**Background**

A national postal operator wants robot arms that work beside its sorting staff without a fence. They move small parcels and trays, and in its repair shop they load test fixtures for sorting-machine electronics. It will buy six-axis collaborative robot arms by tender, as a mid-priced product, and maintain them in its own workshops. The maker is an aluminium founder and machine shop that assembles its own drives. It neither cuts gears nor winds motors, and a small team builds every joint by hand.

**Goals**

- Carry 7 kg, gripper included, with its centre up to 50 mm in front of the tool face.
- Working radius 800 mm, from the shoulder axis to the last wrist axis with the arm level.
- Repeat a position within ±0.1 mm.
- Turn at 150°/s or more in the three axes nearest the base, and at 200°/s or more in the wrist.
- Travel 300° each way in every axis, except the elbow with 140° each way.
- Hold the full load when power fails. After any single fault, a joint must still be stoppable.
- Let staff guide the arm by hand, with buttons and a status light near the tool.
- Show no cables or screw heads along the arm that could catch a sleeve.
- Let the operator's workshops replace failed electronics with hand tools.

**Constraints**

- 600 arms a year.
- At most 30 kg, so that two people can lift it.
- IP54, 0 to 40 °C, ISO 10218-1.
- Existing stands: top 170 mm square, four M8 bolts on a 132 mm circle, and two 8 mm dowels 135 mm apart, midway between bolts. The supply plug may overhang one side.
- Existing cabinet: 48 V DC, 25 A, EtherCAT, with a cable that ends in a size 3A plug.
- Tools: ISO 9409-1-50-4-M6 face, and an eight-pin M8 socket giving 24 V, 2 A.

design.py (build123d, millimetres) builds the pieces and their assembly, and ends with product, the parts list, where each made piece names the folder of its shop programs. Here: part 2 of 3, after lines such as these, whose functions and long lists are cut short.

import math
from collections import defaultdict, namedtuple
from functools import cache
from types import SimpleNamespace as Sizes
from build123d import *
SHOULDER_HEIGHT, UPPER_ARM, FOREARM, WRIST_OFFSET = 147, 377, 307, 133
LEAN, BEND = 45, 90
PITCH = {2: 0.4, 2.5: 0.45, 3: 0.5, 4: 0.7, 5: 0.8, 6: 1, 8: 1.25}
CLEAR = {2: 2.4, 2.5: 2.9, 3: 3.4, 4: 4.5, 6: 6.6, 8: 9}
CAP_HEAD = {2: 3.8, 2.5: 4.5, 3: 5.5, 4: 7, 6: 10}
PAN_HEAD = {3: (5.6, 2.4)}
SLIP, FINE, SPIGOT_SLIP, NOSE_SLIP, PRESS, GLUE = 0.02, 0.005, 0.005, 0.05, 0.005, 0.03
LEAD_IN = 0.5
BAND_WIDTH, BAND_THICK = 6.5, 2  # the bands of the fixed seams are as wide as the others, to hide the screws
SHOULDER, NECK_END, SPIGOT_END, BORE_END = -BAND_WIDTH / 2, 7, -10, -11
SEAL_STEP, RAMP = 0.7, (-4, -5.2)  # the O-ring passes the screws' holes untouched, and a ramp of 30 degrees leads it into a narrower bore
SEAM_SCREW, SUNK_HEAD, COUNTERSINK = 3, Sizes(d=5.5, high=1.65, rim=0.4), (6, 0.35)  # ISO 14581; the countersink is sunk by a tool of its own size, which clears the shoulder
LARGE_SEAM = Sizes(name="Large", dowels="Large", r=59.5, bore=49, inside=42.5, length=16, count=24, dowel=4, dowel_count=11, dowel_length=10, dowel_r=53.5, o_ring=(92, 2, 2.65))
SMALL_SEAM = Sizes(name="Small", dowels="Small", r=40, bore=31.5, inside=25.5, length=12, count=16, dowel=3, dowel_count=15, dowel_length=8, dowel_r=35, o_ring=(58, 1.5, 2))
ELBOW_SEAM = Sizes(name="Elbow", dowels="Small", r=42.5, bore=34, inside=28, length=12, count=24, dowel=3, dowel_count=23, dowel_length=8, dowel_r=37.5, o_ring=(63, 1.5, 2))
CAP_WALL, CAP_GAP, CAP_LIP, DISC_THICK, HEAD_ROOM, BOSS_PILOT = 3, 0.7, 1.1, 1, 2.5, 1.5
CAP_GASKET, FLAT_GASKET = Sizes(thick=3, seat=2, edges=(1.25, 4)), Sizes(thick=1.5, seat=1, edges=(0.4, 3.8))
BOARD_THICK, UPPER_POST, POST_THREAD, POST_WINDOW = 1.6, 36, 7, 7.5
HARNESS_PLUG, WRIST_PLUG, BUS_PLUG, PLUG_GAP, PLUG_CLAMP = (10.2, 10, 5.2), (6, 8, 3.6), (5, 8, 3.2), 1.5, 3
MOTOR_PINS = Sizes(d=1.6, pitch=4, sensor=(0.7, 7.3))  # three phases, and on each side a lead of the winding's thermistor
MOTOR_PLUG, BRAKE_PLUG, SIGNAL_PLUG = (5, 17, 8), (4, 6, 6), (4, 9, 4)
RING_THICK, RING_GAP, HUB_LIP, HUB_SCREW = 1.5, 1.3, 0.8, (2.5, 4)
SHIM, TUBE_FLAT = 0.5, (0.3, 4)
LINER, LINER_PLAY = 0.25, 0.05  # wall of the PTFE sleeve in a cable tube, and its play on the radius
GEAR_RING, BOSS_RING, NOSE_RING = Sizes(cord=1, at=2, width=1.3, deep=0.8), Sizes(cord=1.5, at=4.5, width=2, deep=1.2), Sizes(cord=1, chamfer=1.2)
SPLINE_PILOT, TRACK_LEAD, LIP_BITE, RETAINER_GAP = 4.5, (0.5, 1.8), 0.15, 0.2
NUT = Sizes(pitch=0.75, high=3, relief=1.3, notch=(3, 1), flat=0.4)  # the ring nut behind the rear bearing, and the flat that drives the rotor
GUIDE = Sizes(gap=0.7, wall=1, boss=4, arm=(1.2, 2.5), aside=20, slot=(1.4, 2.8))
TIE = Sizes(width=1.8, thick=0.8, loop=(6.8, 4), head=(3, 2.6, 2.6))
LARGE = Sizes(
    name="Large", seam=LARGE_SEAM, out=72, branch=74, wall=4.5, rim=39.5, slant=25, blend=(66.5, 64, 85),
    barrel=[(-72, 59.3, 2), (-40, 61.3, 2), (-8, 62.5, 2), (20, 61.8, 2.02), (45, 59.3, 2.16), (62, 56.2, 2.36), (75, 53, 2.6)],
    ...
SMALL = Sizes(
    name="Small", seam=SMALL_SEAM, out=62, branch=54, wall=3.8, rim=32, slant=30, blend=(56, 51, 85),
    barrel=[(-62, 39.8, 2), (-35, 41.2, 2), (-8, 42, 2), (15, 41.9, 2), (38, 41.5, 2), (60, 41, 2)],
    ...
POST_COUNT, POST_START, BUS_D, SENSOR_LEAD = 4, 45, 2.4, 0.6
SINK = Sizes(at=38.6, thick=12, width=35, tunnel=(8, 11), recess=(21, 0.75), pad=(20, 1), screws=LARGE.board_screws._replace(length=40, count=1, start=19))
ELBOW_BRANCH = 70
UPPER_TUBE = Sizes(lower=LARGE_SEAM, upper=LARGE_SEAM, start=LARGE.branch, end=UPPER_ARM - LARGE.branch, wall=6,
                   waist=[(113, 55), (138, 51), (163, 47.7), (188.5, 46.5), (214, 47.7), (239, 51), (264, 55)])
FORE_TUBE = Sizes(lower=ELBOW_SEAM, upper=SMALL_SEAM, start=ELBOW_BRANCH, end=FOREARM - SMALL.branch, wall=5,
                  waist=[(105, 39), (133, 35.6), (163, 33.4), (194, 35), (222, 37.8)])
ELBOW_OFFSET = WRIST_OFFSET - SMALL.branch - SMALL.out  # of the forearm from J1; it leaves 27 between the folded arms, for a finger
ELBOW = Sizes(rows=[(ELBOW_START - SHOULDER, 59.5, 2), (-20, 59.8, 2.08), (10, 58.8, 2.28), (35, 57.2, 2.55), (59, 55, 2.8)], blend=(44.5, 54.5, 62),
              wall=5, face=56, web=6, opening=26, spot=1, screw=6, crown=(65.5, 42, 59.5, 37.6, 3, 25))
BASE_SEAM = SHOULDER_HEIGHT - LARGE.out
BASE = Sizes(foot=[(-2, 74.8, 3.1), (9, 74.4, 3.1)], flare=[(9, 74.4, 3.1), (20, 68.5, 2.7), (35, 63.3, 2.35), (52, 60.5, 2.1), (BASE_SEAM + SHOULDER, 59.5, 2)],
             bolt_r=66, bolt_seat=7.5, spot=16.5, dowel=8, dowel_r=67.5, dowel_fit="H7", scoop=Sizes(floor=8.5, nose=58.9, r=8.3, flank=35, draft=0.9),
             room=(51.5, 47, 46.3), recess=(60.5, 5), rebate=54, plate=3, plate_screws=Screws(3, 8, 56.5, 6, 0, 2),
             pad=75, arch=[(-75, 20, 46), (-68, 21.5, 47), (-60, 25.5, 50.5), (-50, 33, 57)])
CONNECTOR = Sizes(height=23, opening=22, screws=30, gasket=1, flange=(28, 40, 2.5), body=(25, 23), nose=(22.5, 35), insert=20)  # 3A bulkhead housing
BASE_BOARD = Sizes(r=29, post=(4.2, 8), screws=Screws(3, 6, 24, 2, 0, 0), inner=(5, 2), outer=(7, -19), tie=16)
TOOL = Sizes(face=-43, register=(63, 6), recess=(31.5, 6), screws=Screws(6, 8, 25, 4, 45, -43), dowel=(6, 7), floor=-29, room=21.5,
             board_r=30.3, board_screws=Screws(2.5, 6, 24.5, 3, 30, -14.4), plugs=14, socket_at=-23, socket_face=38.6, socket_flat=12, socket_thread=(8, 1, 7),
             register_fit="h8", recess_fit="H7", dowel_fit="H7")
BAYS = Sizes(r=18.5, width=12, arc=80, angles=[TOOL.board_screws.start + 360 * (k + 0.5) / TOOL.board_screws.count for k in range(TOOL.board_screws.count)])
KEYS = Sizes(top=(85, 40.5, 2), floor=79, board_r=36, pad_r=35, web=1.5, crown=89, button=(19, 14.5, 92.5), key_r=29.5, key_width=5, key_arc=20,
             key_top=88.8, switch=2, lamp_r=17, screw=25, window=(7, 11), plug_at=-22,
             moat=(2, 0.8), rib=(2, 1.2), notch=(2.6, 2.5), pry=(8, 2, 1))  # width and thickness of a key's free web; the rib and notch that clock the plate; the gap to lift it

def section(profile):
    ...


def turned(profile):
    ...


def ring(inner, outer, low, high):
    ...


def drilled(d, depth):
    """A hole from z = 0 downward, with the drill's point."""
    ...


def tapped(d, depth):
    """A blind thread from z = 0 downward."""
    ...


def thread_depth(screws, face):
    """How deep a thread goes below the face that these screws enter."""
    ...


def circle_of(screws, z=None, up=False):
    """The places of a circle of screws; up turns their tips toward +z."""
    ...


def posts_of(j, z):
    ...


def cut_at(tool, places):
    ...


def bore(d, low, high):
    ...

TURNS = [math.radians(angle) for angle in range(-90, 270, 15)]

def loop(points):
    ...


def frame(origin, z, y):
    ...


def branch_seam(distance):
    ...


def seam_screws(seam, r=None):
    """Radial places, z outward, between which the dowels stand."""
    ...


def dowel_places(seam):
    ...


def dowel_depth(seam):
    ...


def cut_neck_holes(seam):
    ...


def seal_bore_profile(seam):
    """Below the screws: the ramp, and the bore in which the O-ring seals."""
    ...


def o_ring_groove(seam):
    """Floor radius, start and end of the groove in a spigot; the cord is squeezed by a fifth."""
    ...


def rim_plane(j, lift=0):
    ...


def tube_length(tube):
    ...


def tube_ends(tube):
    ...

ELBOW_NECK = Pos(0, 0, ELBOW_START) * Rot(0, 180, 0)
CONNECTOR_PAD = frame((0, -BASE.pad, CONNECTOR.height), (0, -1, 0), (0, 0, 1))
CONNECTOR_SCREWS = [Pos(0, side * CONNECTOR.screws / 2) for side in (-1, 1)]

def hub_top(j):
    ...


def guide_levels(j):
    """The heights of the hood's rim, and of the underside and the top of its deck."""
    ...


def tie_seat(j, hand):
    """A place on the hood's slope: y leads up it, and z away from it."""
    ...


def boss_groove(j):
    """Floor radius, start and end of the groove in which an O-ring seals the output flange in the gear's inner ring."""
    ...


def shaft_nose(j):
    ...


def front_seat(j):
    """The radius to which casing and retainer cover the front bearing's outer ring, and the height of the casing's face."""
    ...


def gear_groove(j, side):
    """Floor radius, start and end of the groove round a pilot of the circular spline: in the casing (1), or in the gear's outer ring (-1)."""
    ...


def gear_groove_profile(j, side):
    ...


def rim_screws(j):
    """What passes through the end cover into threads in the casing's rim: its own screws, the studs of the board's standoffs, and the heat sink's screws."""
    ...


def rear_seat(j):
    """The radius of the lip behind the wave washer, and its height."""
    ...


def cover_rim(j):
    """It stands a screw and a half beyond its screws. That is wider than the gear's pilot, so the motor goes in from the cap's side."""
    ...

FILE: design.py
def end_cover_profile(j):
    (lip, floor), top, pilot, under = rear_seat(j), j.cover_screws.seat, j.stator[1] - SLIP / 2, j.casing_end - 1.5
    start = j.rear_at + 0.7
    return [(j.rear.outside / 2, start, LEAD_IN), (j.cover_hub, start, 0.3), (j.cover_hub, under), (pilot, under, 0.3), (pilot, j.casing_end), (cover_rim(j), j.casing_end, 0.3),
            (cover_rim(j), top, 0.3), (lip, top), (lip, floor), (j.rear.outside / 2, floor)]


def make_end_cover(j):
    """The motor's leads lie in an open notch, so their plug stays on."""
    top = j.cover_screws.seat
    with BuildPart() as cover:
        revolve(section(end_cover_profile(j)), Axis.Z)
        for screws in rim_screws(j) + [j.casing_screws]:
            cut_at(bore(CLEAR[screws.d], -10, 0), circle_of(screws, top))
        cut_at(bore(j.brake_screws.d, -10, 0), circle_of(j.brake_screws, top))
        cut_at(bore(j.post.d, -10, 0), posts_of(j, top))
        with Locations((j.lead_r - j.notch / 2, 0, top)):
            Box(j.gear_r, j.notch, 10, align=(Align.MIN, Align.CENTER, Align.MAX), mode=Mode.SUBTRACT)
    return cover.part


def ring_seats(j):
    """The heights of the hubs' faces for the motor's and the output's magnet ring."""
    return j.board.at - RING_GAP - RING_THICK, j.board.at + BOARD_THICK + RING_GAP + RING_THICK


def steady_at(j):
    return j.shaft_end + SHIM


def encoder_hub_profile(j):
    start, collar, shelf = brake_disc_hub(j)[1] + 1, j.brake[1] + 0.6, ring_seats(j)[0]
    seat, lip, stop = j.steady.outside / 2 - PRESS, (j.steady.bore + j.steady.outside) / 4 + 0.3, steady_at(j) + j.steady.width
    pilot, rim, outside = j.magnet[1] + GLUE, j.magnet[1] + 0.8, j.tail + HUB_SCREW[1]
    return [(j.tail, start, 0.3), (j.tail + 2, start), (j.tail + 2, collar), (outside, collar), (outside, shelf - 2), (rim, shelf - 2), (rim, shelf + 1.2),
            (pilot, shelf + 1.2, 0.3), (pilot, shelf), (lip, shelf), (lip, stop), (seat, stop), (seat, steady_at(j) + LEAD_IN), (j.tail, steady_at(j))]


def radial(angle, r, z):
    """A place whose z points away from the axis."""
    return Rot(0, 0, angle) * Pos(r, 0, z) * Rot(0, 90, 0)


def encoder_hub_screws(j, flat=0):
    """Where the threads begin; with flat, where the set screws end, of which the first bears on the shaft's flat."""
    return [radial(angle, j.tail + HUB_SCREW[1] - sunk, j.shaft_end - 1.5) for angle, sunk in ((0, flat), (270, 0))]


def make_encoder_hub(j):
    with BuildPart() as hub:
        revolve(section(encoder_hub_profile(j)), Axis.Z)
        cut_at(bore(HUB_SCREW[0], -HUB_SCREW[1] - 1, 0), encoder_hub_screws(j))
    return hub.part


def output_hub_profile(j):
    """It sits on the cable tube's end, and holds the output's magnet ring over the board."""
    (inside, journal, *_), shelf, top = j.tube, ring_seats(j)[1], hub_top(j)
    pilot, outside = j.magnet[0] - GLUE, journal + HUB_SCREW[1]
    return [(journal, shelf - RING_THICK, 0.3), (pilot, shelf - RING_THICK, 0.3), (pilot, shelf), (j.magnet[1], shelf), (j.magnet[1], shelf + 1), (outside, shelf + 1),
            (outside, top, 0.3), (inside, top, LEAD_IN), (inside, top - HUB_LIP), (journal, top - HUB_LIP)]


def output_hub_screws(j, flat=0):
    """As those of the encoder hub. They bear wholly on the tube, below its shim, and get 0.15 N m, which spares its thin wall."""
    return [radial(angle, j.tube[1] + HUB_SCREW[1] - sunk, j.tube_end - 1.7) for angle, sunk in ((180, flat), (60, 0))]


def make_output_hub(j):
    with BuildPart() as hub:
        revolve(section(output_hub_profile(j)), Axis.Z)
        cut_at(bore(HUB_SCREW[0], -HUB_SCREW[1] - 1, 0), output_hub_screws(j))
    return hub.part


SINK_FOOT = LARGE.cover_screws.seat


def make_heat_sink():
    """It stands on the end cover with thermal paste; its two feet carry the board, and the gap pad lies between them."""
    (tunnel, high), (recess, deep), top, low = SINK.tunnel, SINK.recess, LARGE.board.at, (Align.CENTER, Align.CENTER, Align.MIN)
    with BuildPart() as sink:
        with Locations((SINK.at, 0, SINK_FOOT)):
            Box(SINK.thick, SINK.width, top - SINK_FOOT, align=low)
            Box(SINK.thick, tunnel, high, align=low, mode=Mode.SUBTRACT)
        with Locations((SINK.at, 0, top - deep)):
            Box(SINK.thick, recess, deep, align=low, mode=Mode.SUBTRACT)
        cut_at(bore(CLEAR[SINK.screws.d], SINK_FOOT, top), circle_of(SINK.screws, 0))
    return sink.part


def tool_flange_profile():
    seam, (register, height), (recess, depth) = SMALL_SEAM, TOOL.register, TOOL.recess
    r, shelf = seam.r - BAND_THICK, TOOL.board_screws.seat - BOARD_THICK
    return [(0, TOOL.face + depth), (recess / 2, TOOL.face + depth), (recess / 2, TOOL.face, LEAD_IN), (register / 2, TOOL.face, LEAD_IN), (register / 2, TOOL.face + height),
            (seam.r, TOOL.face + height, 1), (seam.r, SHOULDER), (r, SHOULDER), (r, NECK_END, LEAD_IN), (seam.bore, NECK_END, LEAD_IN), *seal_bore_profile(seam),
            (seam.bore - SEAL_STEP, shelf), (TOOL.room, shelf), (TOOL.room, TOOL.floor), (0, TOOL.floor)]


TOOL_SOCKET = Pos(TOOL.socket_face, 0, TOOL.socket_at) * Rot(0, 90, 0)


def make_tool_flange():
    d, pitch, length = TOOL.socket_thread
    shelf = TOOL.board_screws.seat - BOARD_THICK
    with BuildPart() as flange:
        revolve(section(tool_flange_profile()), Axis.Z)
        with BuildSketch(Plane.XY.offset(TOOL.floor)):
            for angle in BAYS.angles:
                SlotArc(Edge.make_circle(BAYS.r, start_angle=angle - BAYS.arc / 2, end_angle=angle + BAYS.arc / 2), BAYS.width)
        extrude(amount=shelf - TOOL.floor, mode=Mode.SUBTRACT)
        cut_neck_holes(SMALL_SEAM)
        cut_at(tapped(TOOL.screws.d, TOOL.screws.length), circle_of(TOOL.screws, up=True))
        cut_at(drilled(*TOOL.dowel), [Pos(TOOL.screws.r, 0, TOOL.face) * Rot(180, 0, 0)])
        cut_at(tapped(TOOL.board_screws.d, thread_depth(TOOL.board_screws, shelf)), circle_of(TOOL.board_screws, shelf))
        with Locations((TOOL.socket_face, 0, TOOL.socket_at)):
            Box(SMALL_SEAM.r, 2 * SMALL_SEAM.r, TOOL.socket_flat, align=(Align.MIN, Align.CENTER, Align.CENTER), mode=Mode.SUBTRACT)
        cut_at(turned([(0, 0), (d / 2, 0), (d / 2, -length - 2), ((d - pitch) / 2, -length - 2), ((d - pitch) / 2, -16), (0, -16)]), [TOOL_SOCKET])
    return flange.part


# ---------------------------------------------------------------- circuit boards

BOARD_HOLE, TIE_HOLE, TOOL_TIE = {2.5: 2.7, 3: 3.2}, 2.2, Pos(7.3, -6)


def motor_pins(j):
    return [Pos(j.board.motor, k * MOTOR_PINS.pitch) for k in (-1, 0, 1)]


def board_holes(j):
    return circle_of(j.board_screws, 0) + circle_of(SINK.screws, 0) * (j is LARGE)


def tie_holes(at):
    return [at * Pos(side * (TIE.loop[0] + TIE.thick) / 2, 0) for side in (-1, 1)]


def make_board(r, holes, d, centre=0, flat=None, pins=(), windows=(), ties=()):
    with BuildPart() as board:
        with BuildSketch():
            Circle(r)
            with Locations(*holes):
                Circle(BOARD_HOLE[d] / 2, mode=Mode.SUBTRACT)
            if ties:
                with Locations(*ties):
                    Circle(TIE_HOLE / 2, mode=Mode.SUBTRACT)
            if centre:
                Circle(centre, mode=Mode.SUBTRACT)
                with Locations(*pins):
                    Circle(MOTOR_PINS.d / 2, mode=Mode.SUBTRACT)
                with Locations(*windows):
                    Circle(POST_WINDOW / 2, mode=Mode.SUBTRACT)
                split(bisect_by=Plane.XZ.offset(-flat), keep=Keep.TOP)
        extrude(amount=BOARD_THICK)
    return board.part


def make_drive_board(j):
    return make_board(j.board.r, board_holes(j), j.board_screws.d, j.board.hole, j.board.flat, motor_pins(j), posts_of(j, 0))


def make_tool_board():
    return make_board(TOOL.board_r, circle_of(TOOL.board_screws, 0), TOOL.board_screws.d, ties=tie_holes(TOOL_TIE))


BASE_TIE, BASE_PLUGS = Pos(0, BASE_BOARD.tie), [Pos(*BASE_BOARD.inner, BOARD_THICK), Pos(*BASE_BOARD.outer, BOARD_THICK) * Rot(0, 0, 180)]


def make_base_board():
    return make_board(BASE_BOARD.r, circle_of(BASE_BOARD.screws), BASE_BOARD.screws.d, ties=tie_holes(BASE_TIE))


def make_button_board():
    return make_board(KEYS.board_r, posts_of(SMALL, 0), SMALL.post.d)


FROM_BASE, TO_TOOL = 1, -1  # the side of x on which a pair of harness plugs stands


def port(j, hand, mouth=None):
    """A power plug and a bus plug, side by side at -y; their leads leave toward +y."""
    (width, length, _), mouth = j.power_plug[1], mouth or j.board.plugs
    return Sizes(size=j, hand=hand, mouth=mouth, power=Pos(hand * (width + PLUG_GAP) / 2, -mouth - length / 2, BOARD_THICK),
                 bus=Pos(hand * (width + 1.5 * PLUG_GAP + BUS_PLUG[0] / 2), -mouth - BUS_PLUG[1] / 2, BOARD_THICK))


def plug_places(j):
    """On a drive board: the motor's and the brake's plug beneath, and the plug for the buttons above."""
    return Sizes(motor=Pos(j.board.motor, 0, 0) * Rot(180, 0, 0), brake=Pos(*j.board.brake) * Rot(180, 0, 0), signal=Pos(-9, 23, BOARD_THICK))


TOOL_PORT, SOCKET_PLUG = port(SMALL, FROM_BASE, TOOL.plugs), Pos(-6, 0, 0) * Rot(180, 0, 0)
BUTTON_PLUG = Pos(KEYS.plug_at, 0, 0) * Rot(180, 0, 0)


# ---------------------------------------------------------------- bought units and standard parts

def raceway(j):
    """The middle of the crossed rollers, and half their diagonal."""
    return (j.plate[2] + j.ring[1]) / 2 + 1, 3.5 if j is LARGE else 2


def make_bearing_outer_ring(j):
    """The fixed ring of the crossed roller bearing, with its rollers, its oil seal and the gear's flange."""
    inner, (middle, roller), (flange_r, flange_end) = j.ring[0] + 0.1, raceway(j), j.gear_flange
    start, body, step, end = j.plate[2] + 1, j.gear_r - SLIP, j.ring[1] + 0.5, j.spline[1]
    with BuildPart() as outer:
        revolve(section([(inner, start), (body, start), (body, j.mount_screws.seat), (flange_r, j.mount_screws.seat), (flange_r, flange_end), (body, flange_end), (body, end),
                         (j.spline_pilot, end, LEAD_IN), *gear_groove_profile(j, -1), (j.spline_pilot, step), (inner, step),
                         (inner, middle + roller), (inner - roller, middle), (inner, middle - roller)]), Axis.Z)
        cut_at(bore(CLEAR[j.mount_screws.d], 0, 10), circle_of(j.mount_screws))
        cut_at(tapped(j.spline_screws.d, thread_depth(j.spline_screws, end)), circle_of(j.spline_screws, end))
    return outer.part


def make_bearing_inner_ring(j):
    (r, end), (middle, roller), start = j.ring, raceway(j), j.plate[2]
    with BuildPart() as inner:
        revolve(section([(j.pilot, start, 0.8), (r, start), (r, middle - roller), (r - roller, middle), (r, middle + roller), (r, end), (j.pilot, end)]), Axis.Z)
        cut_at(tapped(j.flange_screws.d, thread_depth(j.flange_screws, start)), circle_of(j.flange_screws, start, up=True))
    return inner.part


def make_circular_spline(j):
    """A pilot on each side centres it in the bearing's outer ring and in the motor casing. Twelve screws hold it by friction, with 390 N m (large) or 145 N m (small)."""
    (teeth, start, end), pilot, screws = j.spline, j.spline_pilot - FINE, j.spline_screws
    with BuildPart() as spline:
        revolve(section([(teeth, start - SPLINE_PILOT), (pilot, start - SPLINE_PILOT, LEAD_IN), (pilot, start), (j.gear_r - 0.2, start), (j.gear_r - 0.2, end), (pilot, end),
                         (pilot, end + SPLINE_PILOT, LEAD_IN), (teeth, end + SPLINE_PILOT)]), Axis.Z)
        cut_at(bore(CLEAR[screws.d], start, end), circle_of(screws, 0))
        cut_at(bore(CAP_HEAD[screws.d] + 0.4, screws.seat, end), circle_of(screws, 0))
        cut_at(bore(j.casing_screws.d, start, end), circle_of(j.casing_screws, 0))
    return spline.part


def make_flexspline(j):
    """The thin cup; its teeth are the thicker band at the open end."""
    teeth, start, end = j.spline
    foot, wall, inside = j.ring[1], teeth - 0.6, teeth - 1.3
    return turned([(j.tube[3] + 1, foot), (j.cup_boss, foot), (j.cup_boss, foot + 1), (wall, foot + 1, 1), (wall, start + 1), (teeth - 0.1, start + 1), (teeth - 0.1, end),
                   (inside, end), (inside, foot + 1.7, 0.6), (j.cup_boss, foot + 1.7), (j.cup_boss, foot + 5), (j.tube[3] + 1, foot + 5)])


def make_wave_generator(j):
    """The cam with its flexible ball bearing."""
    teeth, start, end = j.spline
    r = teeth - 1.4
    with BuildPart() as cam:
        revolve(section([(j.cam_pilot, start + 1), (r - 3, start + 1), (r - 3, start + 2), (r - 1, start + 2), (r - 1, start + 1), (r, start + 1),
                         (r, end), (r - 1, end), (r - 1, end - 1), (r - 3, end - 1), (r - 3, end), (j.cam_pilot, end, 0.3)]), Axis.Z)
        cut_at(bore(CLEAR[j.shaft_screws.d], start, end), circle_of(j.shaft_screws, 0))
    return cam.part


def make_stator(j):
    """A laminated stack with twelve coils."""
    inner, outer, start, end = j.stator
    with BuildPart() as stator:
        revolve(section([(inner, start), (outer - GLUE, start, 0.3), (outer - GLUE, end), (inner, end)]), Axis.Z)
        with BuildSketch(Plane.XY.offset(start - j.winding)):
            with PolarLocations((inner + outer) / 2 + 0.3, 12):
                RectangleRounded(outer - inner - 4, 0.5 * inner, 2)
        extrude(amount=end - start + 2 * j.winding)
    return stator.part


def make_rotor(j):
    """Ten magnets on a steel sleeve with a D bore. It slides on the shaft, and its two noses bear on the bearings' inner rings."""
    r, start, end = j.stator[0] - 0.5, j.stator[2], j.stator[3] - 0.5
    nose, foot = j.front.bore / 2 + 1.5, j.front_at + j.front.width
    with BuildPart() as rotor:
        revolve(section([(0, foot), (nose, foot), (nose, start), (r, start), (r, end), (j.nut, end), (j.nut, j.rear_at), (0, j.rear_at)]), Axis.Z)
        with BuildSketch(Plane.XY.offset(foot)):
            Circle(j.rotor_seat)
            split(bisect_by=Plane.YZ.offset(j.rotor_seat - NUT.flat + 0.03), keep=Keep.BOTTOM)
        extrude(amount=j.rear_at - foot, mode=Mode.SUBTRACT)
        add(turned([(0, foot), (j.rotor_seat + 0.3, foot), (j.rotor_seat - 0.5, foot + 0.8), (0, foot + 0.8)]), mode=Mode.SUBTRACT)
        with Locations((0, 0, (start + end) / 2)), PolarLocations(r, 10):
            Box(4, 1.2, end - start, mode=Mode.SUBTRACT)
    return rotor.part


def brake_disc_sizes(j):
    """Radius of the hub and of the lining, and where the lining begins and ends."""
    foot = j.cover_screws.seat
    return j.tail + 2, j.brake_screws.r - j.brake_screws.d, foot + 2, foot + 4


def brake_disc_hub(j):
    """Where the disc's hub begins and ends; it slides on the shaft's flat, 1 above the ring nut, so that both faces of the lining brake."""
    return j.cover_screws.seat + 1, j.cover_screws.seat + 9


def make_brake(j):
    """Friction plate, armature, springs and coil."""
    (r, top), (hub, lining, start, end), screws = j.brake, brake_disc_sizes(j), j.brake_screws
    foot, inside = j.cover_screws.seat, hub + 0.5
    with BuildPart() as brake:
        revolve(section([(inside, foot), (r, foot), (r, top, 0.5), (inside, top), (inside, end + 0.1), (lining + 0.3, end + 0.1), (lining + 0.3, start - 0.1), (inside, start - 0.1)]), Axis.Z)
        cut_at(bore(CLEAR[screws.d], -screws.length, 0), circle_of(screws))
        cut_at(bore(CAP_HEAD[screws.d] + 0.4, 0, 3), circle_of(screws))
    return brake.part


def make_brake_disc(j):
    hub, lining, start, end = brake_disc_sizes(j)
    foot, top = brake_disc_hub(j)
    with BuildPart() as disc:
        revolve(section([(j.tail + 0.3, foot), (hub, foot), (hub, start), (lining, start), (lining, end), (hub, end), (hub, top), (0, top), (0, foot + 0.3), (j.tail, foot + 0.3)]), Axis.Z)
        with BuildSketch(Plane.XY.offset(foot)):
            Circle(j.tail + SLIP)
            split(bisect_by=Plane.YZ.offset(j.tail - j.flat + 0.03), keep=Keep.BOTTOM)
        extrude(amount=top - foot, mode=Mode.SUBTRACT)
    return disc.part


def make_motor_magnet(j):
    shelf = ring_seats(j)[0]
    return turned(ring(*j.magnet, shelf, shelf + RING_THICK))


def make_output_magnet(j):
    shelf = ring_seats(j)[1]
    return turned(ring(*j.magnet, shelf - RING_THICK, shelf))


def make_tube_liner(j):
    """It drops into the cable tube and stands out at the flange. Its flare lies on the hub, under the cable guide."""
    r, start, top = j.tube[0] - LINER_PLAY, j.plate[0] - 2, hub_top(j)
    return turned([(r - LINER, start), (r, start), (r, top - LEAD_IN), (r + LEAD_IN, top), (r + 2, top), (r + 2, top + LINER), (r - LINER, top + LINER, 0.7)])


def shim_radii(j):
    """Of the shim on the motor shaft's end, and of that on the cable tube's."""
    return {"shaft": (j.shaft_bore, j.tail - 0.05), "tube": (j.tube[0], j.tube[1] - 0.05)}


def make_shim(j, kind):
    return turned(ring(*shim_radii(j)[kind], 0, SHIM))


def make_cable_tie():
    """Drawn as pulled tight round three leads and a wall; the leads lie on z = 0 and run along y."""
    (width, height), head = TIE.loop, TIE.head
    with BuildPart() as tie:
        with BuildSketch(Plane.XZ), Locations((0, BUS_D - height / 2)):
            RectangleRounded(width + 2 * TIE.thick, height + 2 * TIE.thick, TIE.thick)
            Rectangle(width, height, mode=Mode.SUBTRACT)
        extrude(amount=TIE.width / 2, both=True)
        with Locations((width / 2 + head[0] / 2, 0, BUS_D + TIE.thick - head[2] / 2)):
            Box(*head)
    return tie.part


def make_clinch_standoff():
    d, length = BASE_BOARD.post
    return turned(ring(BASE_BOARD.screws.d / 2, d / 2, 0, length))


def make_gap_pad():
    """Drawn as sold; the board squeezes it by a quarter."""
    with BuildPart() as pad:
        Box(SINK.thick, *SINK.pad, align=(Align.CENTER, Align.CENTER, Align.MIN))
    return pad.part


def make_race(race, inner):
    """One ring of a sealed ball bearing; the outer one includes the balls."""
    between = race.bore / 2 + 0.16 * (race.outside - race.bore)
    if inner:
        return turned([(race.bore / 2, 0, 0.3), (between, 0), (between, race.width), (race.bore / 2, race.width, 0.3)])
    return turned([(between + 0.2, 0), (race.outside / 2, 0, 0.3), (race.outside / 2, race.width, 0.3), (between + 0.2, race.width)])


def make_lip_seal(seal):
    """Open toward the grease at z = 0; the lip is drawn into its track."""
    shaft, outer, width = seal.bore / 2, seal.outside / 2, seal.width
    wall = (outer - shaft) / 4
    return turned([(outer, 0), (outer, width), (shaft + 0.6 * wall, width), (shaft + 0.6 * wall, 0.6 * width), (shaft - LIP_BITE, width / 4), (shaft + 0.9 * wall, width / 8),
                   (shaft + 1.5 * wall, 0.7 * width), (outer - wall, 0.7 * width), (outer - wall, 0)])


def washer_radii(j):
    return rear_seat(j)[0] + 0.2, j.rear.outside / 2 - 0.2


def make_wave_washer(j):
    """Four waves, drawn 0.2 higher than their room; it preloads the motor's two bearings with 70 N (large) or 40 N (small)."""
    thick, fitted, _ = j.washer
    rise = (fitted + 0.2 - thick) / 2
    edges = [loop([Vector(r * math.cos(t), r * math.sin(t), rise * (1 + math.cos(4 * t)) - 0.1) for t in TURNS]) for r in washer_radii(j)]
    with BuildPart() as washer:
        add(Solid.extrude(Shell.make_loft(edges, ruled=True).face(), (0, 0, thick)))
    return washer.part


def make_o_ring(inner, cord):
    with BuildPart() as o_ring:
        Torus(inner + cord / 2, cord / 2)
    return o_ring.part


def make_seam_o_ring(seam):
    return make_o_ring(o_ring_groove(seam)[0], seam.o_ring[1])


def post_length(j):
    return j.board.at - j.cover_screws.seat


def make_standoff(kind, length):
    with BuildPart() as post:
        with BuildSketch():
            RegularPolygon(kind.flats / 2, 6, major_radius=False, rotation=30)
        extrude(amount=length)
        add(bore(kind.d, -kind.stud, 0))
        add(bore(kind.d, length - POST_THREAD, length), mode=Mode.SUBTRACT)
    return post.part


def make_set_screw(d, length):
    """ISO 4026."""
    with BuildPart() as screw:
        revolve(section([(0, -length), (d / 2, -length, 0.12 * d), (d / 2, 0), (0, 0)]), Axis.Z)
        with BuildSketch():
            RegularPolygon(d / 4, 6, major_radius=False)
        extrude(amount=-d / 2, mode=Mode.SUBTRACT)
    return screw.part


def make_seam_screw(seam):
    """ISO 14581, with a socket T10."""
    d, head = SEAM_SCREW, SUNK_HEAD
    with BuildPart() as screw:
        revolve(section([(0, -seam.length), (d / 2, -seam.length, 0.12 * d), (d / 2, -head.high), (head.d / 2, -head.rim), (head.d / 2, 0), (0, 0)]), Axis.Z)
        with BuildSketch():
            RegularPolygon(1.4, 3)
            RegularPolygon(1.4, 3, rotation=60)
            Circle(1)
        extrude(amount=-0.8, mode=Mode.SUBTRACT)
    return screw.part


def make_screw(d, length):
    """ISO 4762."""
    r = CAP_HEAD[d] / 2
    with BuildPart() as screw:
        revolve(section([(0, -length), (d / 2, -length, 0.12 * d), (d / 2, 0), (r, 0), (r, d, 0.1 * d), (0, d)]), Axis.Z)
        with BuildSketch(Plane.XY.offset(d)):
            RegularPolygon({3.8: 1.5, 4.5: 2, 5.5: 2.5, 7: 3, 10: 5}[2 * r] / 2, 6, major_radius=False)
        extrude(amount=-0.55 * d, mode=Mode.SUBTRACT)
    return screw.part


def make_pan_screw(d, length):
    """ISO 7045."""
    head, high = PAN_HEAD[d]
    with BuildPart() as screw:
        revolve(section([(0, -length), (d / 2, -length, 0.12 * d), (d / 2, 0), (head / 2, 0), (head / 2, 0.45 * high), (0.29 * head, high), (0, high)]), Axis.Z)
        with Locations((0, 0, high)), PolarLocations(0, 2, angular_range=180):
            Box(d, 0.25 * d, high, mode=Mode.SUBTRACT)
    return screw.part


def make_button_screw(length):
    """ISO 7380 M3."""
    with BuildPart() as screw:
        revolve(section([(0, -length), (1.5, -length, 0.36), (1.5, 0), (2.85, 0), (2.85, 0.3), (2.5, 0.8), (1.2, 1.65), (0, 1.65)]), Axis.Z)
        with BuildSketch(Plane.XY.offset(1.65)):
            RegularPolygon(1, 6, major_radius=False)
        extrude(amount=-1, mode=Mode.SUBTRACT)
    return screw.part


def make_dowel(seam):
    r, length = seam.dowel / 2, seam.dowel_length
    return turned([(0, 0), (r, 0, 0.2 * r), (r, length, 0.2 * r), (0, length)])


def make_plug(width, length, height):
    """A board's header with its keyed plug in it."""
    with BuildPart() as plug:
        Box(width, length, height, align=(Align.CENTER, Align.CENTER, Align.MIN))
        with Locations((width / 2, 0, height)):
            Box(1.2, length / 3, height, mode=Mode.SUBTRACT)
    return plug.part


def make_harness_plug(width, length, height):
    """The clamp at its +y end takes the harness's twist off the contacts."""
    with BuildPart() as plug:
        add(Pos(0, -PLUG_CLAMP / 2) * make_plug(width, length - PLUG_CLAMP, height))
        with Locations((0, (length - PLUG_CLAMP) / 2)):
            Box(width - 0.6, PLUG_CLAMP, height - 0.2, align=(Align.CENTER, Align.CENTER, Align.MIN))
    return plug.part


def connector_flange():
    width, height, _ = CONNECTOR.flange
    with BuildSketch() as flange:
        Polygon(*[(x * width / 2, y * CONNECTOR.body[0] / 2) if x else (0, y * (height / 2 + 2)) for x, y in ((1, -1), (1, 1), (0, 1), (-1, 1), (-1, -1), (0, -1))], align=None)
        fillet(flange.vertices(), 4)
        Rectangle(CONNECTOR.insert, CONNECTOR.insert, mode=Mode.SUBTRACT)
        with Locations(*CONNECTOR_SCREWS):
            Circle(CLEAR[3] / 2, mode=Mode.SUBTRACT)
    return flange.sketch


LATCH_PIVOT = 16


def make_connector_gasket():
    """Drawn as sold; the two screws squeeze it by a sixth."""
    with BuildPart() as gasket:
        extrude(connector_flange(), 1.2 * CONNECTOR.gasket, dir=(0, 0, 1))
    return gasket.part


def make_connector():
    (body, body_end), (nose, nose_end) = CONNECTOR.body, CONNECTOR.nose
    with BuildPart() as shell:
        extrude(Pos(0, 0, CONNECTOR.gasket) * connector_flange(), CONNECTOR.flange[2], dir=(0, 0, 1))
        for width, end in ((body, body_end), (nose, nose_end)):
            with BuildSketch(Plane.XY.offset(CONNECTOR.gasket)):
                RectangleRounded(width, min(width, body - 1), 2)
                Rectangle(CONNECTOR.insert, CONNECTOR.insert, mode=Mode.SUBTRACT)
            extrude(amount=end - CONNECTOR.gasket)
        cut = [Pos(0, 0, LATCH_PIVOT) * Rot(0, 90 * side, 0) for side in (-1, 1)]
        with Locations(*cut):
            add(bore(4, body / 2 - 1, body / 2 + 2.5))
    return shell.part


def make_connector_insert():
    nose, end = CONNECTOR.nose
    with BuildPart() as insert:
        with BuildSketch(Plane.XY.offset(end)):
            RectangleRounded(nose, nose, 2)
        extrude(amount=1)
        with BuildSketch(Plane.XY.offset(end)):
            Rectangle(CONNECTOR.insert, CONNECTOR.insert)
        extrude(amount=4 - end)
    return insert.part


def make_connector_latch():
    """A steel stirrup with a thumb tab; slots make its cheeks springy."""
    half = CONNECTOR.body[0] / 2
    with BuildPart() as latch:
        with BuildSketch(Plane.YZ):
            Polygon((-9, 10), (10, 10), (22, 16), (23, 21), (11, 27), (4, 27), (4, 23), (-9, 23), align=None)
            with Locations((0, LATCH_PIVOT)):
                Circle(2, mode=Mode.SUBTRACT)
            with Locations((9, 14.5), (8, 19.5)):
                SlotOverall(9, 1, rotation=35, mode=Mode.SUBTRACT)
            with Locations((-5, 14.5)):
                SlotOverall(4, 1, rotation=-55, mode=Mode.SUBTRACT)
        extrude(amount=half + 1, both=True)
        with Locations((0, 21, 0)):
            Box(2 * half, 40, 60, align=(Align.CENTER, Align.MAX, Align.CENTER), mode=Mode.SUBTRACT)
        with Locations((0, 25, 20.5)):
            Box(12, 7, 1)
    return latch.part


def make_latch_grip():
    with BuildPart() as grip:
        with Locations((0, 31.5, 20.5)):
            Box(14, 6, 3)
        fillet(grip.edges().filter_by(Axis.X), 0.8)
    return grip.part


def make_tool_socket():
    """M8, eight pins; its round collar has two flats for a spanner."""
    d, _, length = TOOL.socket_thread
    with BuildPart() as socket:
        revolve(section([(0, -length), (d / 2, -length, 0.5), (d / 2, 0), (4.2, 0), (4.2, 5), (5, 5, 0.4), (5, 12, 0.5), (3.6, 12), (3.6, 7), (0, 7)]), Axis.Z)
        with BuildSketch():
            Circle(5.5)
            Rectangle(10, 11, mode=Mode.INTERSECT)
        extrude(amount=3.5)
        with BuildSketch(Plane.XY.offset(7)):
            Circle(0.3)
            with PolarLocations(2, 7):
                Circle(0.3)
        extrude(amount=4)
    return socket.part


# ---------------------------------------------------------------- where the pieces stand

X, Y, Z = Vector(1, 0, 0), Vector(0, 1, 0), Vector(0, 0, 1)
UP_ARM = Z.rotate(Axis.Y, -LEAN)
UP_FOREARM = UP_ARM.rotate(Axis.Y, BEND)
J1 = Z * SHOULDER_HEIGHT
J2 = J1 + Y * (LARGE.branch + LARGE.out)
J3 = J2 + UP_ARM * UPPER_ARM
ELBOW_AT = Vector(J3.X, ELBOW_OFFSET, J3.Z)
J4 = ELBOW_AT + UP_FOREARM * FOREARM
J5 = Vector(J4.X, WRIST_OFFSET, J4.Z)
J6 = J5 + X * (SMALL.branch + SMALL.out)
HOUSINGS = [frame(J1, Z, Y), frame(J2, Y, UP_ARM), frame(J3, Y, -UP_ARM), frame(J4, -Y, -UP_FOREARM), frame(J5, -X, -Y), frame(J6, Z, -X)]
ELBOW_FRAME = frame(ELBOW_AT, -Y, UP_FOREARM)
TOOL_FRAME = Pos(J6 - Z * SMALL.out)
BRANCHES = [at * branch_seam(j.branch) for at, j in zip(HOUSINGS, 3 * [LARGE] + 3 * [SMALL])]
FOREARM_FRAME = ELBOW_FRAME * branch_seam(ELBOW_BRANCH)


def axis(number, j, body, output, output_body, span):
    """A joint: its housing and drive stand on one body, its output on another."""
    housing = HOUSINGS[number - 1]
    return Sizes(name=f"J{number}", size=j, body=body, housing=housing, drive=housing * Pos(0, 0, -j.out), output=output, output_body=output_body,
                 rotor_body=f"J{number} rotor", span=span, copy={})


AXES = [axis(1, LARGE, "shoulder", Pos(0, 0, BASE_SEAM), "base", (-360, 360)),
        axis(2, LARGE, "upper arm", BRANCHES[0], "shoulder", (LEAN - 360, LEAN + 360)),
        axis(3, LARGE, "upper arm", ELBOW_FRAME * ELBOW_NECK, "forearm", (-160 - BEND, 160 - BEND)),
        axis(4, SMALL, "forearm", BRANCHES[4], "wrist 1", (LEAN - 360, LEAN + 360)),
        axis(5, SMALL, "wrist 1", BRANCHES[5], "wrist 2", (-360, 360)),
        axis(6, SMALL, "wrist 2", TOOL_FRAME, "flange", (-360, 360))]
LINKS = ["base", "shoulder", "upper arm", "forearm", "wrist 1", "wrist 2", "flange"]

PLACES, BODIES, JOINS = defaultdict(list), {name: [] for name in LINKS + [a.rotor_body for a in AXES]}, []


def place(piece, body, *places):
    """Notes where copies of a piece stand and what carries them, and gives their names."""
    names = [f"{piece}-{len(PLACES[piece]) + k + 1}" for k in range(len(places))]
    PLACES[piece] += places
    BODIES[body] += names
    return names


def copies(piece, shape):
    return [at * shape for at in PLACES[piece]]


def point(at, x=0, y=0, z=0):
    return [round(c, 3) for c in (at * Pos(x, y, z)).position]


def way(at, x=0, y=0, z=1):
    return [round(c, 6) for c in ((at * Pos(x, y, z)).position - at.position).normalized()]


def put(names, at=None, side=1, travel=30):
    """A step of the assembly, from along the z of a frame."""
    return {"put": names} if at is None else {"put": names, "from": way(at, z=side), "travel": travel}


def group(name, steps, at=None, side=1, travel=30):
    return [{"group": name, "steps": steps}, put(["@" + name], at, side, travel)]


def join(how, first, *others):
    JOINS.extend([first[0], other, how] for names in others for other in names)


def port_plugs(pair):
    return [(pair.size.power_plug[0], pair.power), ("Bus plug", pair.bus)]


def fit_heat_sink(a):
    """The steps before the board goes on, and after."""
    d = a.drive
    sink, pad = place("Heat sink", a.body, d), place("Gap pad", a.body, d * Pos(SINK.at, 0, LARGE.board.at - SINK.recess[1]))
    join("glue", sink, pad)
    return [put(sink, d, 1, 45), put(pad, d, 1, 15)], [put(place("Heat sink screw", a.body, *[d * at for at in circle_of(SINK.screws)]), d, 1, SINK.screws.length + 10)]

def build_joint(a):
    """The steps that make one joint, ready to be run in. It comes apart again by its screws and its ring nut; only the stator and the magnet rings are bonded."""
    j, d, c = a.size, a.drive, a.copy

    def part(kind, body, *places):
        c[kind] = place(f"{j.name} {kind}", body, *places)
        return c[kind]

    def fixed(kind, *places):
        return part(kind, a.body, *[d * at for at in places or [Pos()]])

    def spinning(kind, *places):
        return part(kind, a.rotor_body, *[d * at for at in places or [Pos()]])

    def output(kind, *places):
        return part(kind, a.output_body, *[a.output * at for at in places or [Pos()]])

    def screws(on, kind, circle, up=False):
        return put(on(kind, *circle_of(circle, up=up)), d, -1 if up else 1, circle.length + 25)

    def gear_ring(side):
        return {"put": place(f"{j.name} gear O ring", a.body, d * Pos(0, 0, sum(gear_groove(j, side)[1:]) / 2)), "in_place": "opened"}

    front, rear, steady = Pos(0, 0, j.front_at), Pos(0, 0, j.rear_at), Pos(0, 0, steady_at(j))
    board, plugs = Pos(0, 0, j.board.at), plug_places(j)
    retainer = [put(fixed("bearing retainer")), put(fixed("shaft seal", Pos(0, 0, j.retainer_screws.seat)), d, -1, 10),
                put(fixed("retainer O ring", Pos(0, 0, front_seat(j)[1] - RETAINER_GAP + 0.4 * NOSE_RING.cord)), d, 1, 10)]
    shaft = [put(spinning("motor shaft")), put(spinning("tube seal", Pos(0, 0, shaft_nose(j))), d, -1, 10)]
    # The front bearing is pressed into the bare casing by its outer ring. For the shaft, a tube through the stator backs its inner ring, so no press acts across the balls.
    motor = [put(fixed("motor casing")), put(fixed("front bearing outer", front) + spinning("front bearing inner", front), d, -1, 25), put(fixed("stator"), d, 1, 40), gear_ring(1),
             *group(f"{a.name} retainer", retainer, d, -1, 20), screws(fixed, "retainer screw", j.retainer_screws, up=True), *group(f"{a.name} shaft", shaft, d, -1, 75),
             put(spinning("rotor"), d, 1, 60), put(fixed("rear bearing outer", rear) + spinning("rear bearing inner", rear), d, 1, 35), put(spinning("ring nut"), d, 1, 30),
             put(fixed("wave washer", Pos(0, 0, j.rear_at + j.rear.width)), d), put(fixed("end cover"), d, 1, 35), screws(fixed, "cover screw", j.cover_screws),
             put(spinning("wave generator"), d, -1, 15), screws(spinning, "shaft screw", j.shaft_screws, up=True)]
    brake = [put(fixed("brake") + spinning("brake disc"), d), screws(fixed, "brake screw", j.brake_screws)]
    gear = [put(fixed("output bearing outer") + output("output bearing inner") + output("flexspline")), gear_ring(-1), put(fixed("circular spline"), d),
            screws(fixed, "spline screw", j.spline_screws)]
    flange = [put(output("output flange")), put(part("cable tube", a.output_body, d), d), o_ring(j.seam, a.output, a.output_body),
              {"put": output("boss O ring", Pos(0, 0, sum(boss_groove(j)[1:]) / 2)), "in_place": "opened"}]
    motor_hub = [put(spinning("encoder hub")), put(spinning("tube bearing outer", steady) + output("tube bearing inner", steady), d, -1, 20), put(spinning("motor magnet"), d)]
    output_hub = [put(part("output hub", a.output_body, d)), put(output("output magnet"), d, -1, 10)]
    headers = [("Motor plug", plugs.motor), ("Brake plug", plugs.brake)] + [("Signal plug", plugs.signal)] * (a.name == "J6")
    sockets = [put(fixed("drive board", board))]
    for kind, at in port_plugs(port(j, FROM_BASE)) + port_plugs(port(j, TO_TOOL)) + headers:
        names = place(kind, a.body, d * board * at)
        join("solder", c["drive board"], names)
        sockets.append(put(names, d * at, 1, 10))
    sink, sink_screws = fit_heat_sink(a) if j is LARGE else ([], [])
    steps = [put(part("housing", a.body, a.housing)), *group(f"{a.name} gear", gear, d, -1, j.spline[2] + 15), screws(fixed, "mount screw", j.mount_screws, up=True),
             *group(f"{a.name} motor", motor + brake, d, 1, j.tube_end - 25), screws(fixed, "casing screw", j.casing_screws),
             *group(f"{a.name} output", flange, d, -1, j.tube_end + 5), screws(output, "flange screw", j.flange_screws, up=True),
             put(spinning("shaft shim", Pos(0, 0, j.shaft_end)), d, 1, 25), *group(f"{a.name} encoder", motor_hub, d, 1, 35),
             *[put(place("Hub screw", a.rotor_body, d * at), d * at, 1, 8) for at in encoder_hub_screws(j, j.flat)],
             put(fixed("lower standoff", *circle_of(j.board_screws, j.cover_screws.seat)), d, 1, 55), put(fixed("upper standoff", *posts_of(j, j.cover_screws.seat)), d, 1, 50),
             *sink, *group(f"{a.name} board", sockets, d), screws(fixed, "board screw", j.board_screws), *sink_screws,
             put(output("tube shim", Pos(0, 0, j.tube_end)), d, 1, 10), *group(f"{a.name} output hub", output_hub, d, 1, 15),
             *[put(place("Hub screw", a.output_body, d * at), d * at, 1, 8) for at in output_hub_screws(j, TUBE_FLAT[0])],
             put(output("tube liner"), d, 1, j.tube_end + 5), put(fixed("cable guide"), d, 1, 15)]
    join("press", c["bearing retainer"], c["shaft seal"])
    join("press", c["motor casing"], c["front bearing outer"])
    join("glue", c["motor casing"], c["stator"])
    join("press", c["motor shaft"], c["front bearing inner"], c["rear bearing inner"], c["tube seal"])
    join("glue", c["encoder hub"], c["motor magnet"])
    join("press", c["encoder hub"], c["tube bearing outer"])
    join("glue", c["output hub"], c["output magnet"])
    join("press", c["cable tube"], c["output flange"])
    return steps


def dowel(seam, at, body, holder):
    """Pressed into a neck; the halves that stand out clock the next piece, and hold it should the seam slip."""
    names = place(f"{seam.dowels} dowel", body, *[at * spot * Pos(0, 0, -dowel_depth(seam)) for spot in dowel_places(seam)])
    join("press", holder, names)
    return put(names, at, 1, 12)


def o_ring(seam, at, body):
    return {"put": place(f"{seam.name} O ring", body, at * Pos(0, 0, sum(o_ring_groove(seam)[1:]) / 2)), "in_place": "opened"}


def arm_tube(piece, tube, at, body):
    """A tube with its two O-rings goes into the neck before it."""
    return group(f"{body} tube", [put(place(piece, body, at)), *[o_ring(seam, at * end, body) for seam, end in tube_ends(tube)]], at)


def close_seam(seam, at, body):
    """The screws, and the band that is stretched over them."""
    sunk = COUNTERSINK[1] + (COUNTERSINK[0] - SUNK_HEAD.d) / 2 - SUNK_HEAD.rim
    spots = [at * spot for spot in seam_screws(seam, seam.r - BAND_THICK - sunk)]
    steps = [put(place(f"{seam.name} seam screw", body, spot), spot, 1, seam.length + 6) for spot in spots]
    return steps + [{"put": place(f"{seam.name} band", body, at), "in_place": "opened"}]


def slide_ring(a):
    return put(place(f"{a.size.name} slide ring", a.output_body, a.output), a.output, 1, 10)


def tie(body, holder, *places):
    names = place("Cable tie", body, *places)
    join("tie", holder, names)
    return [{"put": [name], "in_place": "tied"} for name in names]


def tie_harness(a):
    """The ties' heads lie outward."""
    return tie(a.body, a.copy["cable guide"], *[a.drive * tie_seat(a.size, hand) * Rot(0, 0, turn) for hand, turn in ((1, 0), (-1, 180))])


def fit_cover(j, body, at, cover, gasket, gasket_at, holder, floor):
    """Gasket, cover, four screws, and the self-adhesive disc that hides them and is peeled off for service."""
    screw = f"{cover} screw"
    gasket, cover, disc = place(gasket, body, at * gasket_at), place(cover, body, at), place(f"{j.name} cap disc", body, at * Pos(0, 0, floor))
    join("glue", holder, gasket)
    join("glue", cover, disc)
    screws = place(screw, body, *[at * spot for spot in posts_of(j, floor - HEAD_ROOM)])
    return [put(gasket, at, 1, 70), put(cover, at, 1, 70), put(screws, at, 1, 25), put(disc, at, 1, 10)]


def fit_cap(a):
    j = a.size
    return fit_cover(j, a.body, a.housing, f"{j.name} cap", f"{j.name} cap gasket", rim_plane(j).location, a.copy["housing"], j.crown[2])


def fit_button_cap(a):
    """The key plate, with pad and light ring bonded to it, lies on adhesive tape and is peeled off for service."""
    at, board_at = a.housing, a.housing * Pos(0, 0, KEYS.floor)
    gasket, cap, plate = place("Small cap gasket", a.body, at * rim_plane(SMALL).location), place("Button cap", a.body, at), place("Key plate", a.body, at)
    board, plug = place("Button board", a.body, board_at), place("Signal plug", a.body, board_at * BUTTON_PLUG)
    join("glue", a.copy["housing"], gasket)
    pad, light = place("Button pad", a.body, at), place("Light ring", a.body, at)
    join("glue", plate, cap, pad)
    join("glue", pad, light)
    join("solder", board, plug)
    return [put(gasket, at, 1, 70), put(cap, at, 1, 70), *group("button board", [put(board), put(plug, at, -1, 10)], at, 1, 15),
            put(place("Button cap screw", a.body, *[board_at * spot for spot in posts_of(SMALL, BOARD_THICK)]), at, 1, KEYS.screw + 15),
            *group("keys", [put(pad), put(plate, at, 1, 15), put(light, at, 1, 10)], at, 1, 15)]


TOOL_BOARD = TOOL_FRAME * Pos(0, 0, TOOL.board_screws.seat - BOARD_THICK)


def build_tool_flange(a):
    flange, board = place("Tool flange", "flange", TOOL_FRAME), place("Tool board", "flange", TOOL_BOARD)
    harness = [name for kind, at in port_plugs(TOOL_PORT) for name in place(kind, "flange", TOOL_BOARD * at)]
    signal = place("Signal plug", "flange", TOOL_BOARD * SOCKET_PLUG)
    join("solder", board, harness, signal)
    return [put(flange), put(place("Tool socket", "flange", TOOL_FRAME * TOOL_SOCKET), TOOL_SOCKET, 1, 15),
            *group("tool board", [put(board), put(harness, TOOL_FRAME, 1, 10), put(signal, TOOL_FRAME, -1, 10), *tie("flange", board, TOOL_BOARD * TOOL_TIE * Pos(0, 0, BOARD_THICK))], TOOL_FRAME),
            put(place("Tool board screw", "flange", *[TOOL_FRAME * spot for spot in circle_of(TOOL.board_screws)]), TOOL_FRAME),
            dowel(SMALL_SEAM, TOOL_FRAME, "flange", flange), slide_ring(a)]


BASE_PLATE = Pos(0, 0, BASE.recess[1] - BASE.plate)
BASE_BOARD_AT = BASE_PLATE * Pos(0, 0, BASE_BOARD.post[1])


def build_base_plate():
    plate, board = place("Base plate", "base", BASE_PLATE), place("Base board", "base", BASE_BOARD_AT)
    posts, plugs = place("Clinch standoff", "base", *[BASE_PLATE * at for at in circle_of(BASE_BOARD.screws)]), place("Bus plug", "base", *[BASE_BOARD_AT * at for at in BASE_PLUGS])
    join("press", plate, posts)
    join("solder", board, plugs)
    return [put(plate), put(posts, Pos(), -1, 12), *group("base board", [put(board), put(plugs, Pos(), 1, 10)], Pos(), 1, 10),
            put(place("Base board screw", "base", *[BASE_BOARD_AT * at for at in circle_of(BASE_BOARD.screws, BOARD_THICK)]), Pos(), 1, 15),
            *tie("base", board, BASE_BOARD_AT * BASE_TIE * Pos(0, 0, BOARD_THICK))]


def build_arm():
    """From the base out: each joint is built and run in on the bench, then set on the arm."""
    j1, j2, j3, j4, j5, j6 = AXES
    joint = {a.name: build_joint(a) for a in AXES}
    base, elbow = place("Base", "base", Pos()), place("Elbow", "forearm", ELBOW_FRAME)
    connector = [name for piece in ("Connector", "Connector insert", "Connector latch", "Latch grip") for name in place(piece, "base", CONNECTOR_PAD)]
    base_gasket = place("Base gasket", "base", Pos(0, 0, BASE.recess[1] + FLAT_GASKET.seat - FLAT_GASKET.thick))
    join("glue", base, base_gasket)
    connector_screws = [CONNECTOR_PAD * at * Pos(0, 0, CONNECTOR.gasket + CONNECTOR.flange[2]) for at in CONNECTOR_SCREWS]

    def mount(a, holder):
        """A joint's output goes into the neck before it."""
        seam = a.size.seam
        return [dowel(seam, a.output, a.output_body, holder), slide_ring(a), *group(a.name, joint[a.name], a.output), *close_seam(seam, a.output, a.output_body)]

    def mount_by_branch(a, ahead):
        """A joint's neck goes over the spigot before it."""
        seam, at = a.size.seam, BRANCHES[AXES.index(a)]
        steps = joint[a.name] + [dowel(seam, at, a.body, a.copy["housing"])] + ([slide_ring(ahead)] if ahead else [])
        return [*group(a.name, steps, at, -1), *close_seam(seam, at, a.body)]

    return [put(base), put(place("Connector gasket", "base", CONNECTOR_PAD), CONNECTOR_PAD), put(connector, CONNECTOR_PAD),
            put(place("Connector screw", "base", *connector_screws), CONNECTOR_PAD, 1, 12),
            *mount(j1, base), *mount(j2, j1.copy["housing"]),
            dowel(LARGE_SEAM, BRANCHES[1], "upper arm", j2.copy["housing"]), *arm_tube("Upper arm", UPPER_TUBE, BRANCHES[1], "upper arm"),
            *close_seam(LARGE_SEAM, BRANCHES[1], "upper arm"), *mount_by_branch(j3, None),
            *group("elbow", [put(elbow), dowel(LARGE_SEAM, j3.output, "forearm", elbow), slide_ring(j3), dowel(ELBOW_SEAM, FOREARM_FRAME, "forearm", elbow)], j3.output, -1),
            *close_seam(LARGE_SEAM, j3.output, "forearm"),
            *arm_tube("Forearm", FORE_TUBE, FOREARM_FRAME, "forearm"), *close_seam(ELBOW_SEAM, FOREARM_FRAME, "forearm"),
            *mount_by_branch(j4, None), *mount_by_branch(j5, j4), *mount_by_branch(j6, j5),
            *group("tool flange", build_tool_flange(j6), TOOL_FRAME, -1), *close_seam(SMALL_SEAM, TOOL_FRAME, "flange"),
            *[step for a in AXES for step in tie_harness(a)], *[step for a in AXES[:5] for step in fit_cap(a)], *fit_button_cap(j6),
            *fit_cover(LARGE, "forearm", ELBOW_FRAME, "Elbow cover", "Elbow gasket", Pos(0, 0, ELBOW.face), elbow, ELBOW.crown[2]),
            put(base_gasket, Pos(), -1, 10), *group("base plate", build_base_plate(), Pos(), -1, 25),
            put(place("Base plate screw", "base", *circle_of(BASE.plate_screws, up=True)), Pos(), -1, 15)]


ORDER = build_arm()


# ---------------------------------------------------------------- the harness
# Each section is bought finished: two single wires on a power plug, and a four-core bus cable on a plug of its own. The plugs go through a tube one after the other.
# At each end the three leads are tied down before they reach their plugs. Between the ties they lie loose and close to the axis, in a PTFE liner,
# and each section has a bow or a loop that gives length when its joint turns.

def lead(d, finish, *points):
    """Each point is a body, a frame, a place in it and a heading."""
    return {"d": d, "finish": finish, "through": [[body, point(at, *spot), way(at, *heading)] for body, at, spot, heading in points]}


def backward(points):
    return [(body, at, spot, tuple(-c for c in heading)) for body, at, spot, heading in reversed(points)]


def strands(body, board, pair, wire, points):
    """The red, the grey and the black lead, from a pair of plugs. At a point that is only a body and a frame they lie side by side and run along its y; at the others, as a triangle."""
    (width, _, height), hand = pair.size.power_plug[1], pair.hand
    mouths = [(plug.position.X + x, -pair.mouth, BOARD_THICK + z / 2) for plug, x, z in ((pair.power, -width / 4, height), (pair.bus, 0, BUS_PLUG[2]), (pair.power, width / 4, height))]
    leads = [[(body, board, mouth, (0, 1, 0))] for mouth in mouths]
    flat = [(-hand * BUS_D / 2 - wire / 2, 0), (hand * wire, 0), (-hand * BUS_D / 2 + wire / 2, 0)]
    triangle = [(-hand * 0.47 * wire, -wire / 2), (hand * 1.1, 0), (-hand * 0.47 * wire, wire / 2)]
    side, before = Vector(way(board, 1, 0, 0)), Vector(way(board, 0, 1, 0))
    for body, at, *course in points:
        spot, heading = course or ((0, 0, 0), (0, 1, 0))
        heading = Vector(way(at, *heading))
        if not course:
            side = Vector(way(at, 1, 0, 0))
        elif heading.get_angle(before) > 1:
            side = side.rotate(Axis((0, 0, 0), before.cross(heading)), before.get_angle(heading))
        for one, (across, up) in zip(leads, triangle if course else flat):
            one.append((body, Pos(), tuple(Vector(point(at, *spot)) + side * across + side.cross(heading) * up), tuple(heading)))
        before = heading
    return leads


def from_board(a, hand, wire, lying, points, more):
    """Through the tie on the cable guide, and then through the frames of lying."""
    j = a.size
    lying = [(a.body, a.drive * at) for at in (tie_seat(j, hand) * Pos(0, 0, BUS_D / 2), *lying)]
    return strands(a.body, a.drive * Pos(0, 0, j.board.at), port(j, hand), wire, [*lying, *[(a.body, a.drive, *stop) for stop in points], *more])


def over_the_deck(j):
    return guide_levels(j)[2] + BUS_D / 2 + 0.3


def down_the_tube(a, hand, wire, *more):
    """From a board's plugs over the cable guide, through its eye and the hollow shaft, and out of the output flange."""
    j, off, bend = a.size, 1.5, 3.1 * BUS_D
    turn, top = Rot(0, 0, hand * GUIDE.aside), over_the_deck(j)
    over_the_eye = [turn * Pos(0, off - bend, top - bend) * Rot(-angle, 0, 0) * Pos(0, 0, bend) for angle in (0, 30, 60, 90)]
    lying = [turn * Pos(0, 2.5 - j.guide.deck, top), *over_the_eye]
    return from_board(a, hand, wire, lying, [((0, 0, j.shaft_end - 15), (0, 0, -1))], [(a.output_body, a.drive, (0, 0, j.plate[0] - 2), (0, 0, -1)), *more])


def down_the_side(a, hand, wire, *more):
    """From a board's plugs over the cable guide beside its eye, over the board's edge, past the motor, and out along the branch."""
    j = a.size
    lane, top, high, beside, past = hand * (j.tube[0] + 3), over_the_deck(j), j.tube_end + 1.5, j.gear_r + 3.5, cover_rim(j) + 3.2
    lying = [Pos(0.6 * lane, 3.8 - j.guide.deck, top), Pos(lane, 0, top) * Rot(0, 0, -15 * hand), Pos(lane, j.guide.deck / 2, top)]
    points = [((hand * 2.5, beside - 10, high), (-0.3 * hand, 1, -0.3)), ((0, beside, high - 12), (0, 0, -1)), ((0, past, j.out + 14), (0, 0, -1)), ((0, past + 14, j.out), (0, 1, 0))]
    return from_board(a, hand, wire, lying, points, more)


def motor_leads(a):
    """Three wires and the thermistor's two, with a bow that lets the plug be drawn off."""
    j, end = a.size, a.size.board.at - MOTOR_PLUG[2]
    start, cover, x = j.stator[3] + j.winding, j.cover_screws.seat, j.board.motor
    wires = [(j.lead_d, "orange", k * j.lead_d, k * MOTOR_PINS.pitch) for k in (-1, 0, 1)]
    wires += [(SENSOR_LEAD, "white", k * (3 * j.lead_d + SENSOR_LEAD) / 2, k * MOTOR_PINS.sensor[1]) for k in (-1, 1)]
    for d, colour, y, pin in wires:
        points = [((j.lead_r, y, start), (0, 0, 1)), (((j.lead_r + x + 1.5) / 2, y, cover + 4.5), (1, 0, 0.7)), ((x + 1.5, (2 * y + pin) / 3, end - 7), (0, pin / 30, 1)), ((x, pin, end), (0, 0, 1))]
        yield lead(d, f"{colour} rubber", *[(a.body, a.drive, *stop) for stop in points])


def base_leads():
    """The loop from J1 to the tie on the base board; and, from the connector, the ends of the two wires and the short bus cable that goes to the transformer."""
    tied, (inner, outer), half = BASE_BOARD_AT * BASE_TIE * Pos(0, 0, BOARD_THICK + BUS_D / 2), [BASE_BOARD_AT * at for at in BASE_PLUGS], BUS_PLUG[1] / 2
    loop_points = [((0, 0, BASE_SEAM - 10), (0, 0, -1)), ((0, 16, 42), (0, 1, -1)), ((0, 30, 24), (0, 0, -1))]
    bundle = [*[("base", Pos(), *stop) for stop in loop_points], ("base", tied * Pos(0, 3) * Rot(180, 0, 0)), ("base", tied * Rot(180, 0, 0))]

    def contact(x):
        return [("base", CONNECTOR_PAD, (x, 0, 4), (0, 0, -1)), ("base", Pos(), (x, -BASE.room[1], CONNECTOR.height), (0, 1, 0))]

    ends = [contact(-5), [("base", inner, (0, half, BUS_PLUG[2] / 2), (0, 1, 0))], contact(-1)]
    return bundle, ends, lead(BUS_D, "grey rubber", *contact(5), ("base", outer, (0, half, BUS_PLUG[2] / 2), (0, -1, 0)))


def harness():
    j1, j2, j3, j4, j5, j6 = AXES
    thick, thin = LARGE.wire, SMALL.wire
    inlet, inlet_ends, inlet_bus = base_leads()
    upper_arm = ("upper arm", BRANCHES[1], (0, 0, tube_length(UPPER_TUBE) / 2), (0, 0, 1))
    forearm = [("forearm", ELBOW_FRAME, (0, 0, -30), (0, 0, 1)), ("forearm", ELBOW_FRAME, (0, 30, 0), (0, 1, 0)), ("forearm", FOREARM_FRAME, (0, 0, tube_length(FORE_TUBE) / 2), (0, 0, 1))]
    tool_loop = [("flange", TOOL_FRAME, *stop) for stop in (((15, 6, -10), (0.6, 1, 0.3)), ((8, 19, -7), (-1, 0, 0)), ((0, 10, -7), (0, -1, 0)), ((0, 0, 3), (0, 0, 1)))]
    tool_tie = ("flange", TOOL_BOARD * TOOL_TIE * Pos(0, 0, BOARD_THICK + BUS_D / 2))
    # Each section, from its end nearer the base and from its other end. Every board is entered at port A of its bus chip, and left at port B.
    sections = [(thick, inlet_ends, down_the_tube(j1, FROM_BASE, thick, *inlet)),
                (thick, down_the_side(j1, TO_TOOL, thick), down_the_tube(j2, FROM_BASE, thick)),
                (thick, down_the_side(j2, TO_TOOL, thick, upper_arm), down_the_side(j3, FROM_BASE, thick)),
                (thick, down_the_tube(j3, TO_TOOL, thick, *forearm), down_the_side(j4, FROM_BASE, thick)),
                (thin, down_the_tube(j4, TO_TOOL, thin), down_the_side(j5, FROM_BASE, thin)),
                (thin, down_the_tube(j5, TO_TOOL, thin), down_the_side(j6, FROM_BASE, thin)),
                (thin, [one[:-1] for one in down_the_tube(j6, TO_TOOL, thin)], strands("flange", TOOL_BOARD, TOOL_PORT, thin, [tool_tie, *tool_loop]))]
    cables = [lead(d, f"{colour} rubber", *near, *backward(far)) for wire, nears, fars in sections
              for d, colour, near, far in zip((wire, BUS_D, wire), ("red", "grey", "black"), nears, fars)] + [inlet_bus]
    for a in AXES:
        j = a.size
        start, end = radial(j.brake_lead, j.brake[0], j.brake[1] - 7), (*j.board.brake, j.board.at - BRAKE_PLUG[2])
        cables += [*motor_leads(a), lead(1.5, "blue rubber", (a.body, a.drive * start, (0, 0, 0), (0, 0, 1)), (a.body, a.drive, end, (0, 0, 1)))]
    # These two leads lie in a loop, so that their boards can be lifted out and unplugged.
    plug, end = plug_places(SMALL).signal.position, KEYS.floor - SIGNAL_PLUG[2]
    start = SMALL.board.at - SMALL.out + BOARD_THICK + SIGNAL_PLUG[2]
    loop_points = [((plug.X, plug.Y, start), (0, 0, 1)), ((-3, 16, end - 4), (1, -0.8, 0.2)), ((12, 0, end - 2), (0, -1, 0)), ((0, -10, end - 3), (-1, 0, -0.1)),
                   ((-15, -3, end - 7), (-2, 1, 0)), ((KEYS.plug_at, 0, end), (0, 0, 1))]
    cables.append(lead(2, "grey rubber", *[(j6.body, j6.housing, *stop) for stop in loop_points]))
    low, x = TOOL.floor + 1.5, SOCKET_PLUG.position.X
    loop_points = [((TOOL.room - 2, 0, TOOL.socket_at), (-1, 0, 0)), ((6, 9, low + 1), (-1, 1, 0)), ((-7, 15, low), (-1, 0, 0)), ((x - 15.5, -4, low), (0, -1, 0)),
                   ((x - 8, -15.5, low), (1, 0, 0)), ((x, -7.5, low), (0, 1, 0)), ((x, 0, TOOL.board_screws.seat - BOARD_THICK - SIGNAL_PLUG[2]), (0, 0, 1))]
    cables.append(lead(2.5, "grey rubber", ("flange", TOOL_FRAME * TOOL_SOCKET, (0, 0, -TOOL.socket_thread[2]), (0, 0, -1)), *[("flange", TOOL_FRAME, *stop) for stop in loop_points]))
    return cables


# ---------------------------------------------------------------- the list of pieces

GREY, WHITE, BLUE = "#b2b2b4", "#f3f3f5", "#1747c9"


def made(material, finish):
    return {"material": material, "finish": finish}


def female(d, start, end):
    return {"male": False, "d": d, "pitch": PITCH[d], "from": start, "to": end}
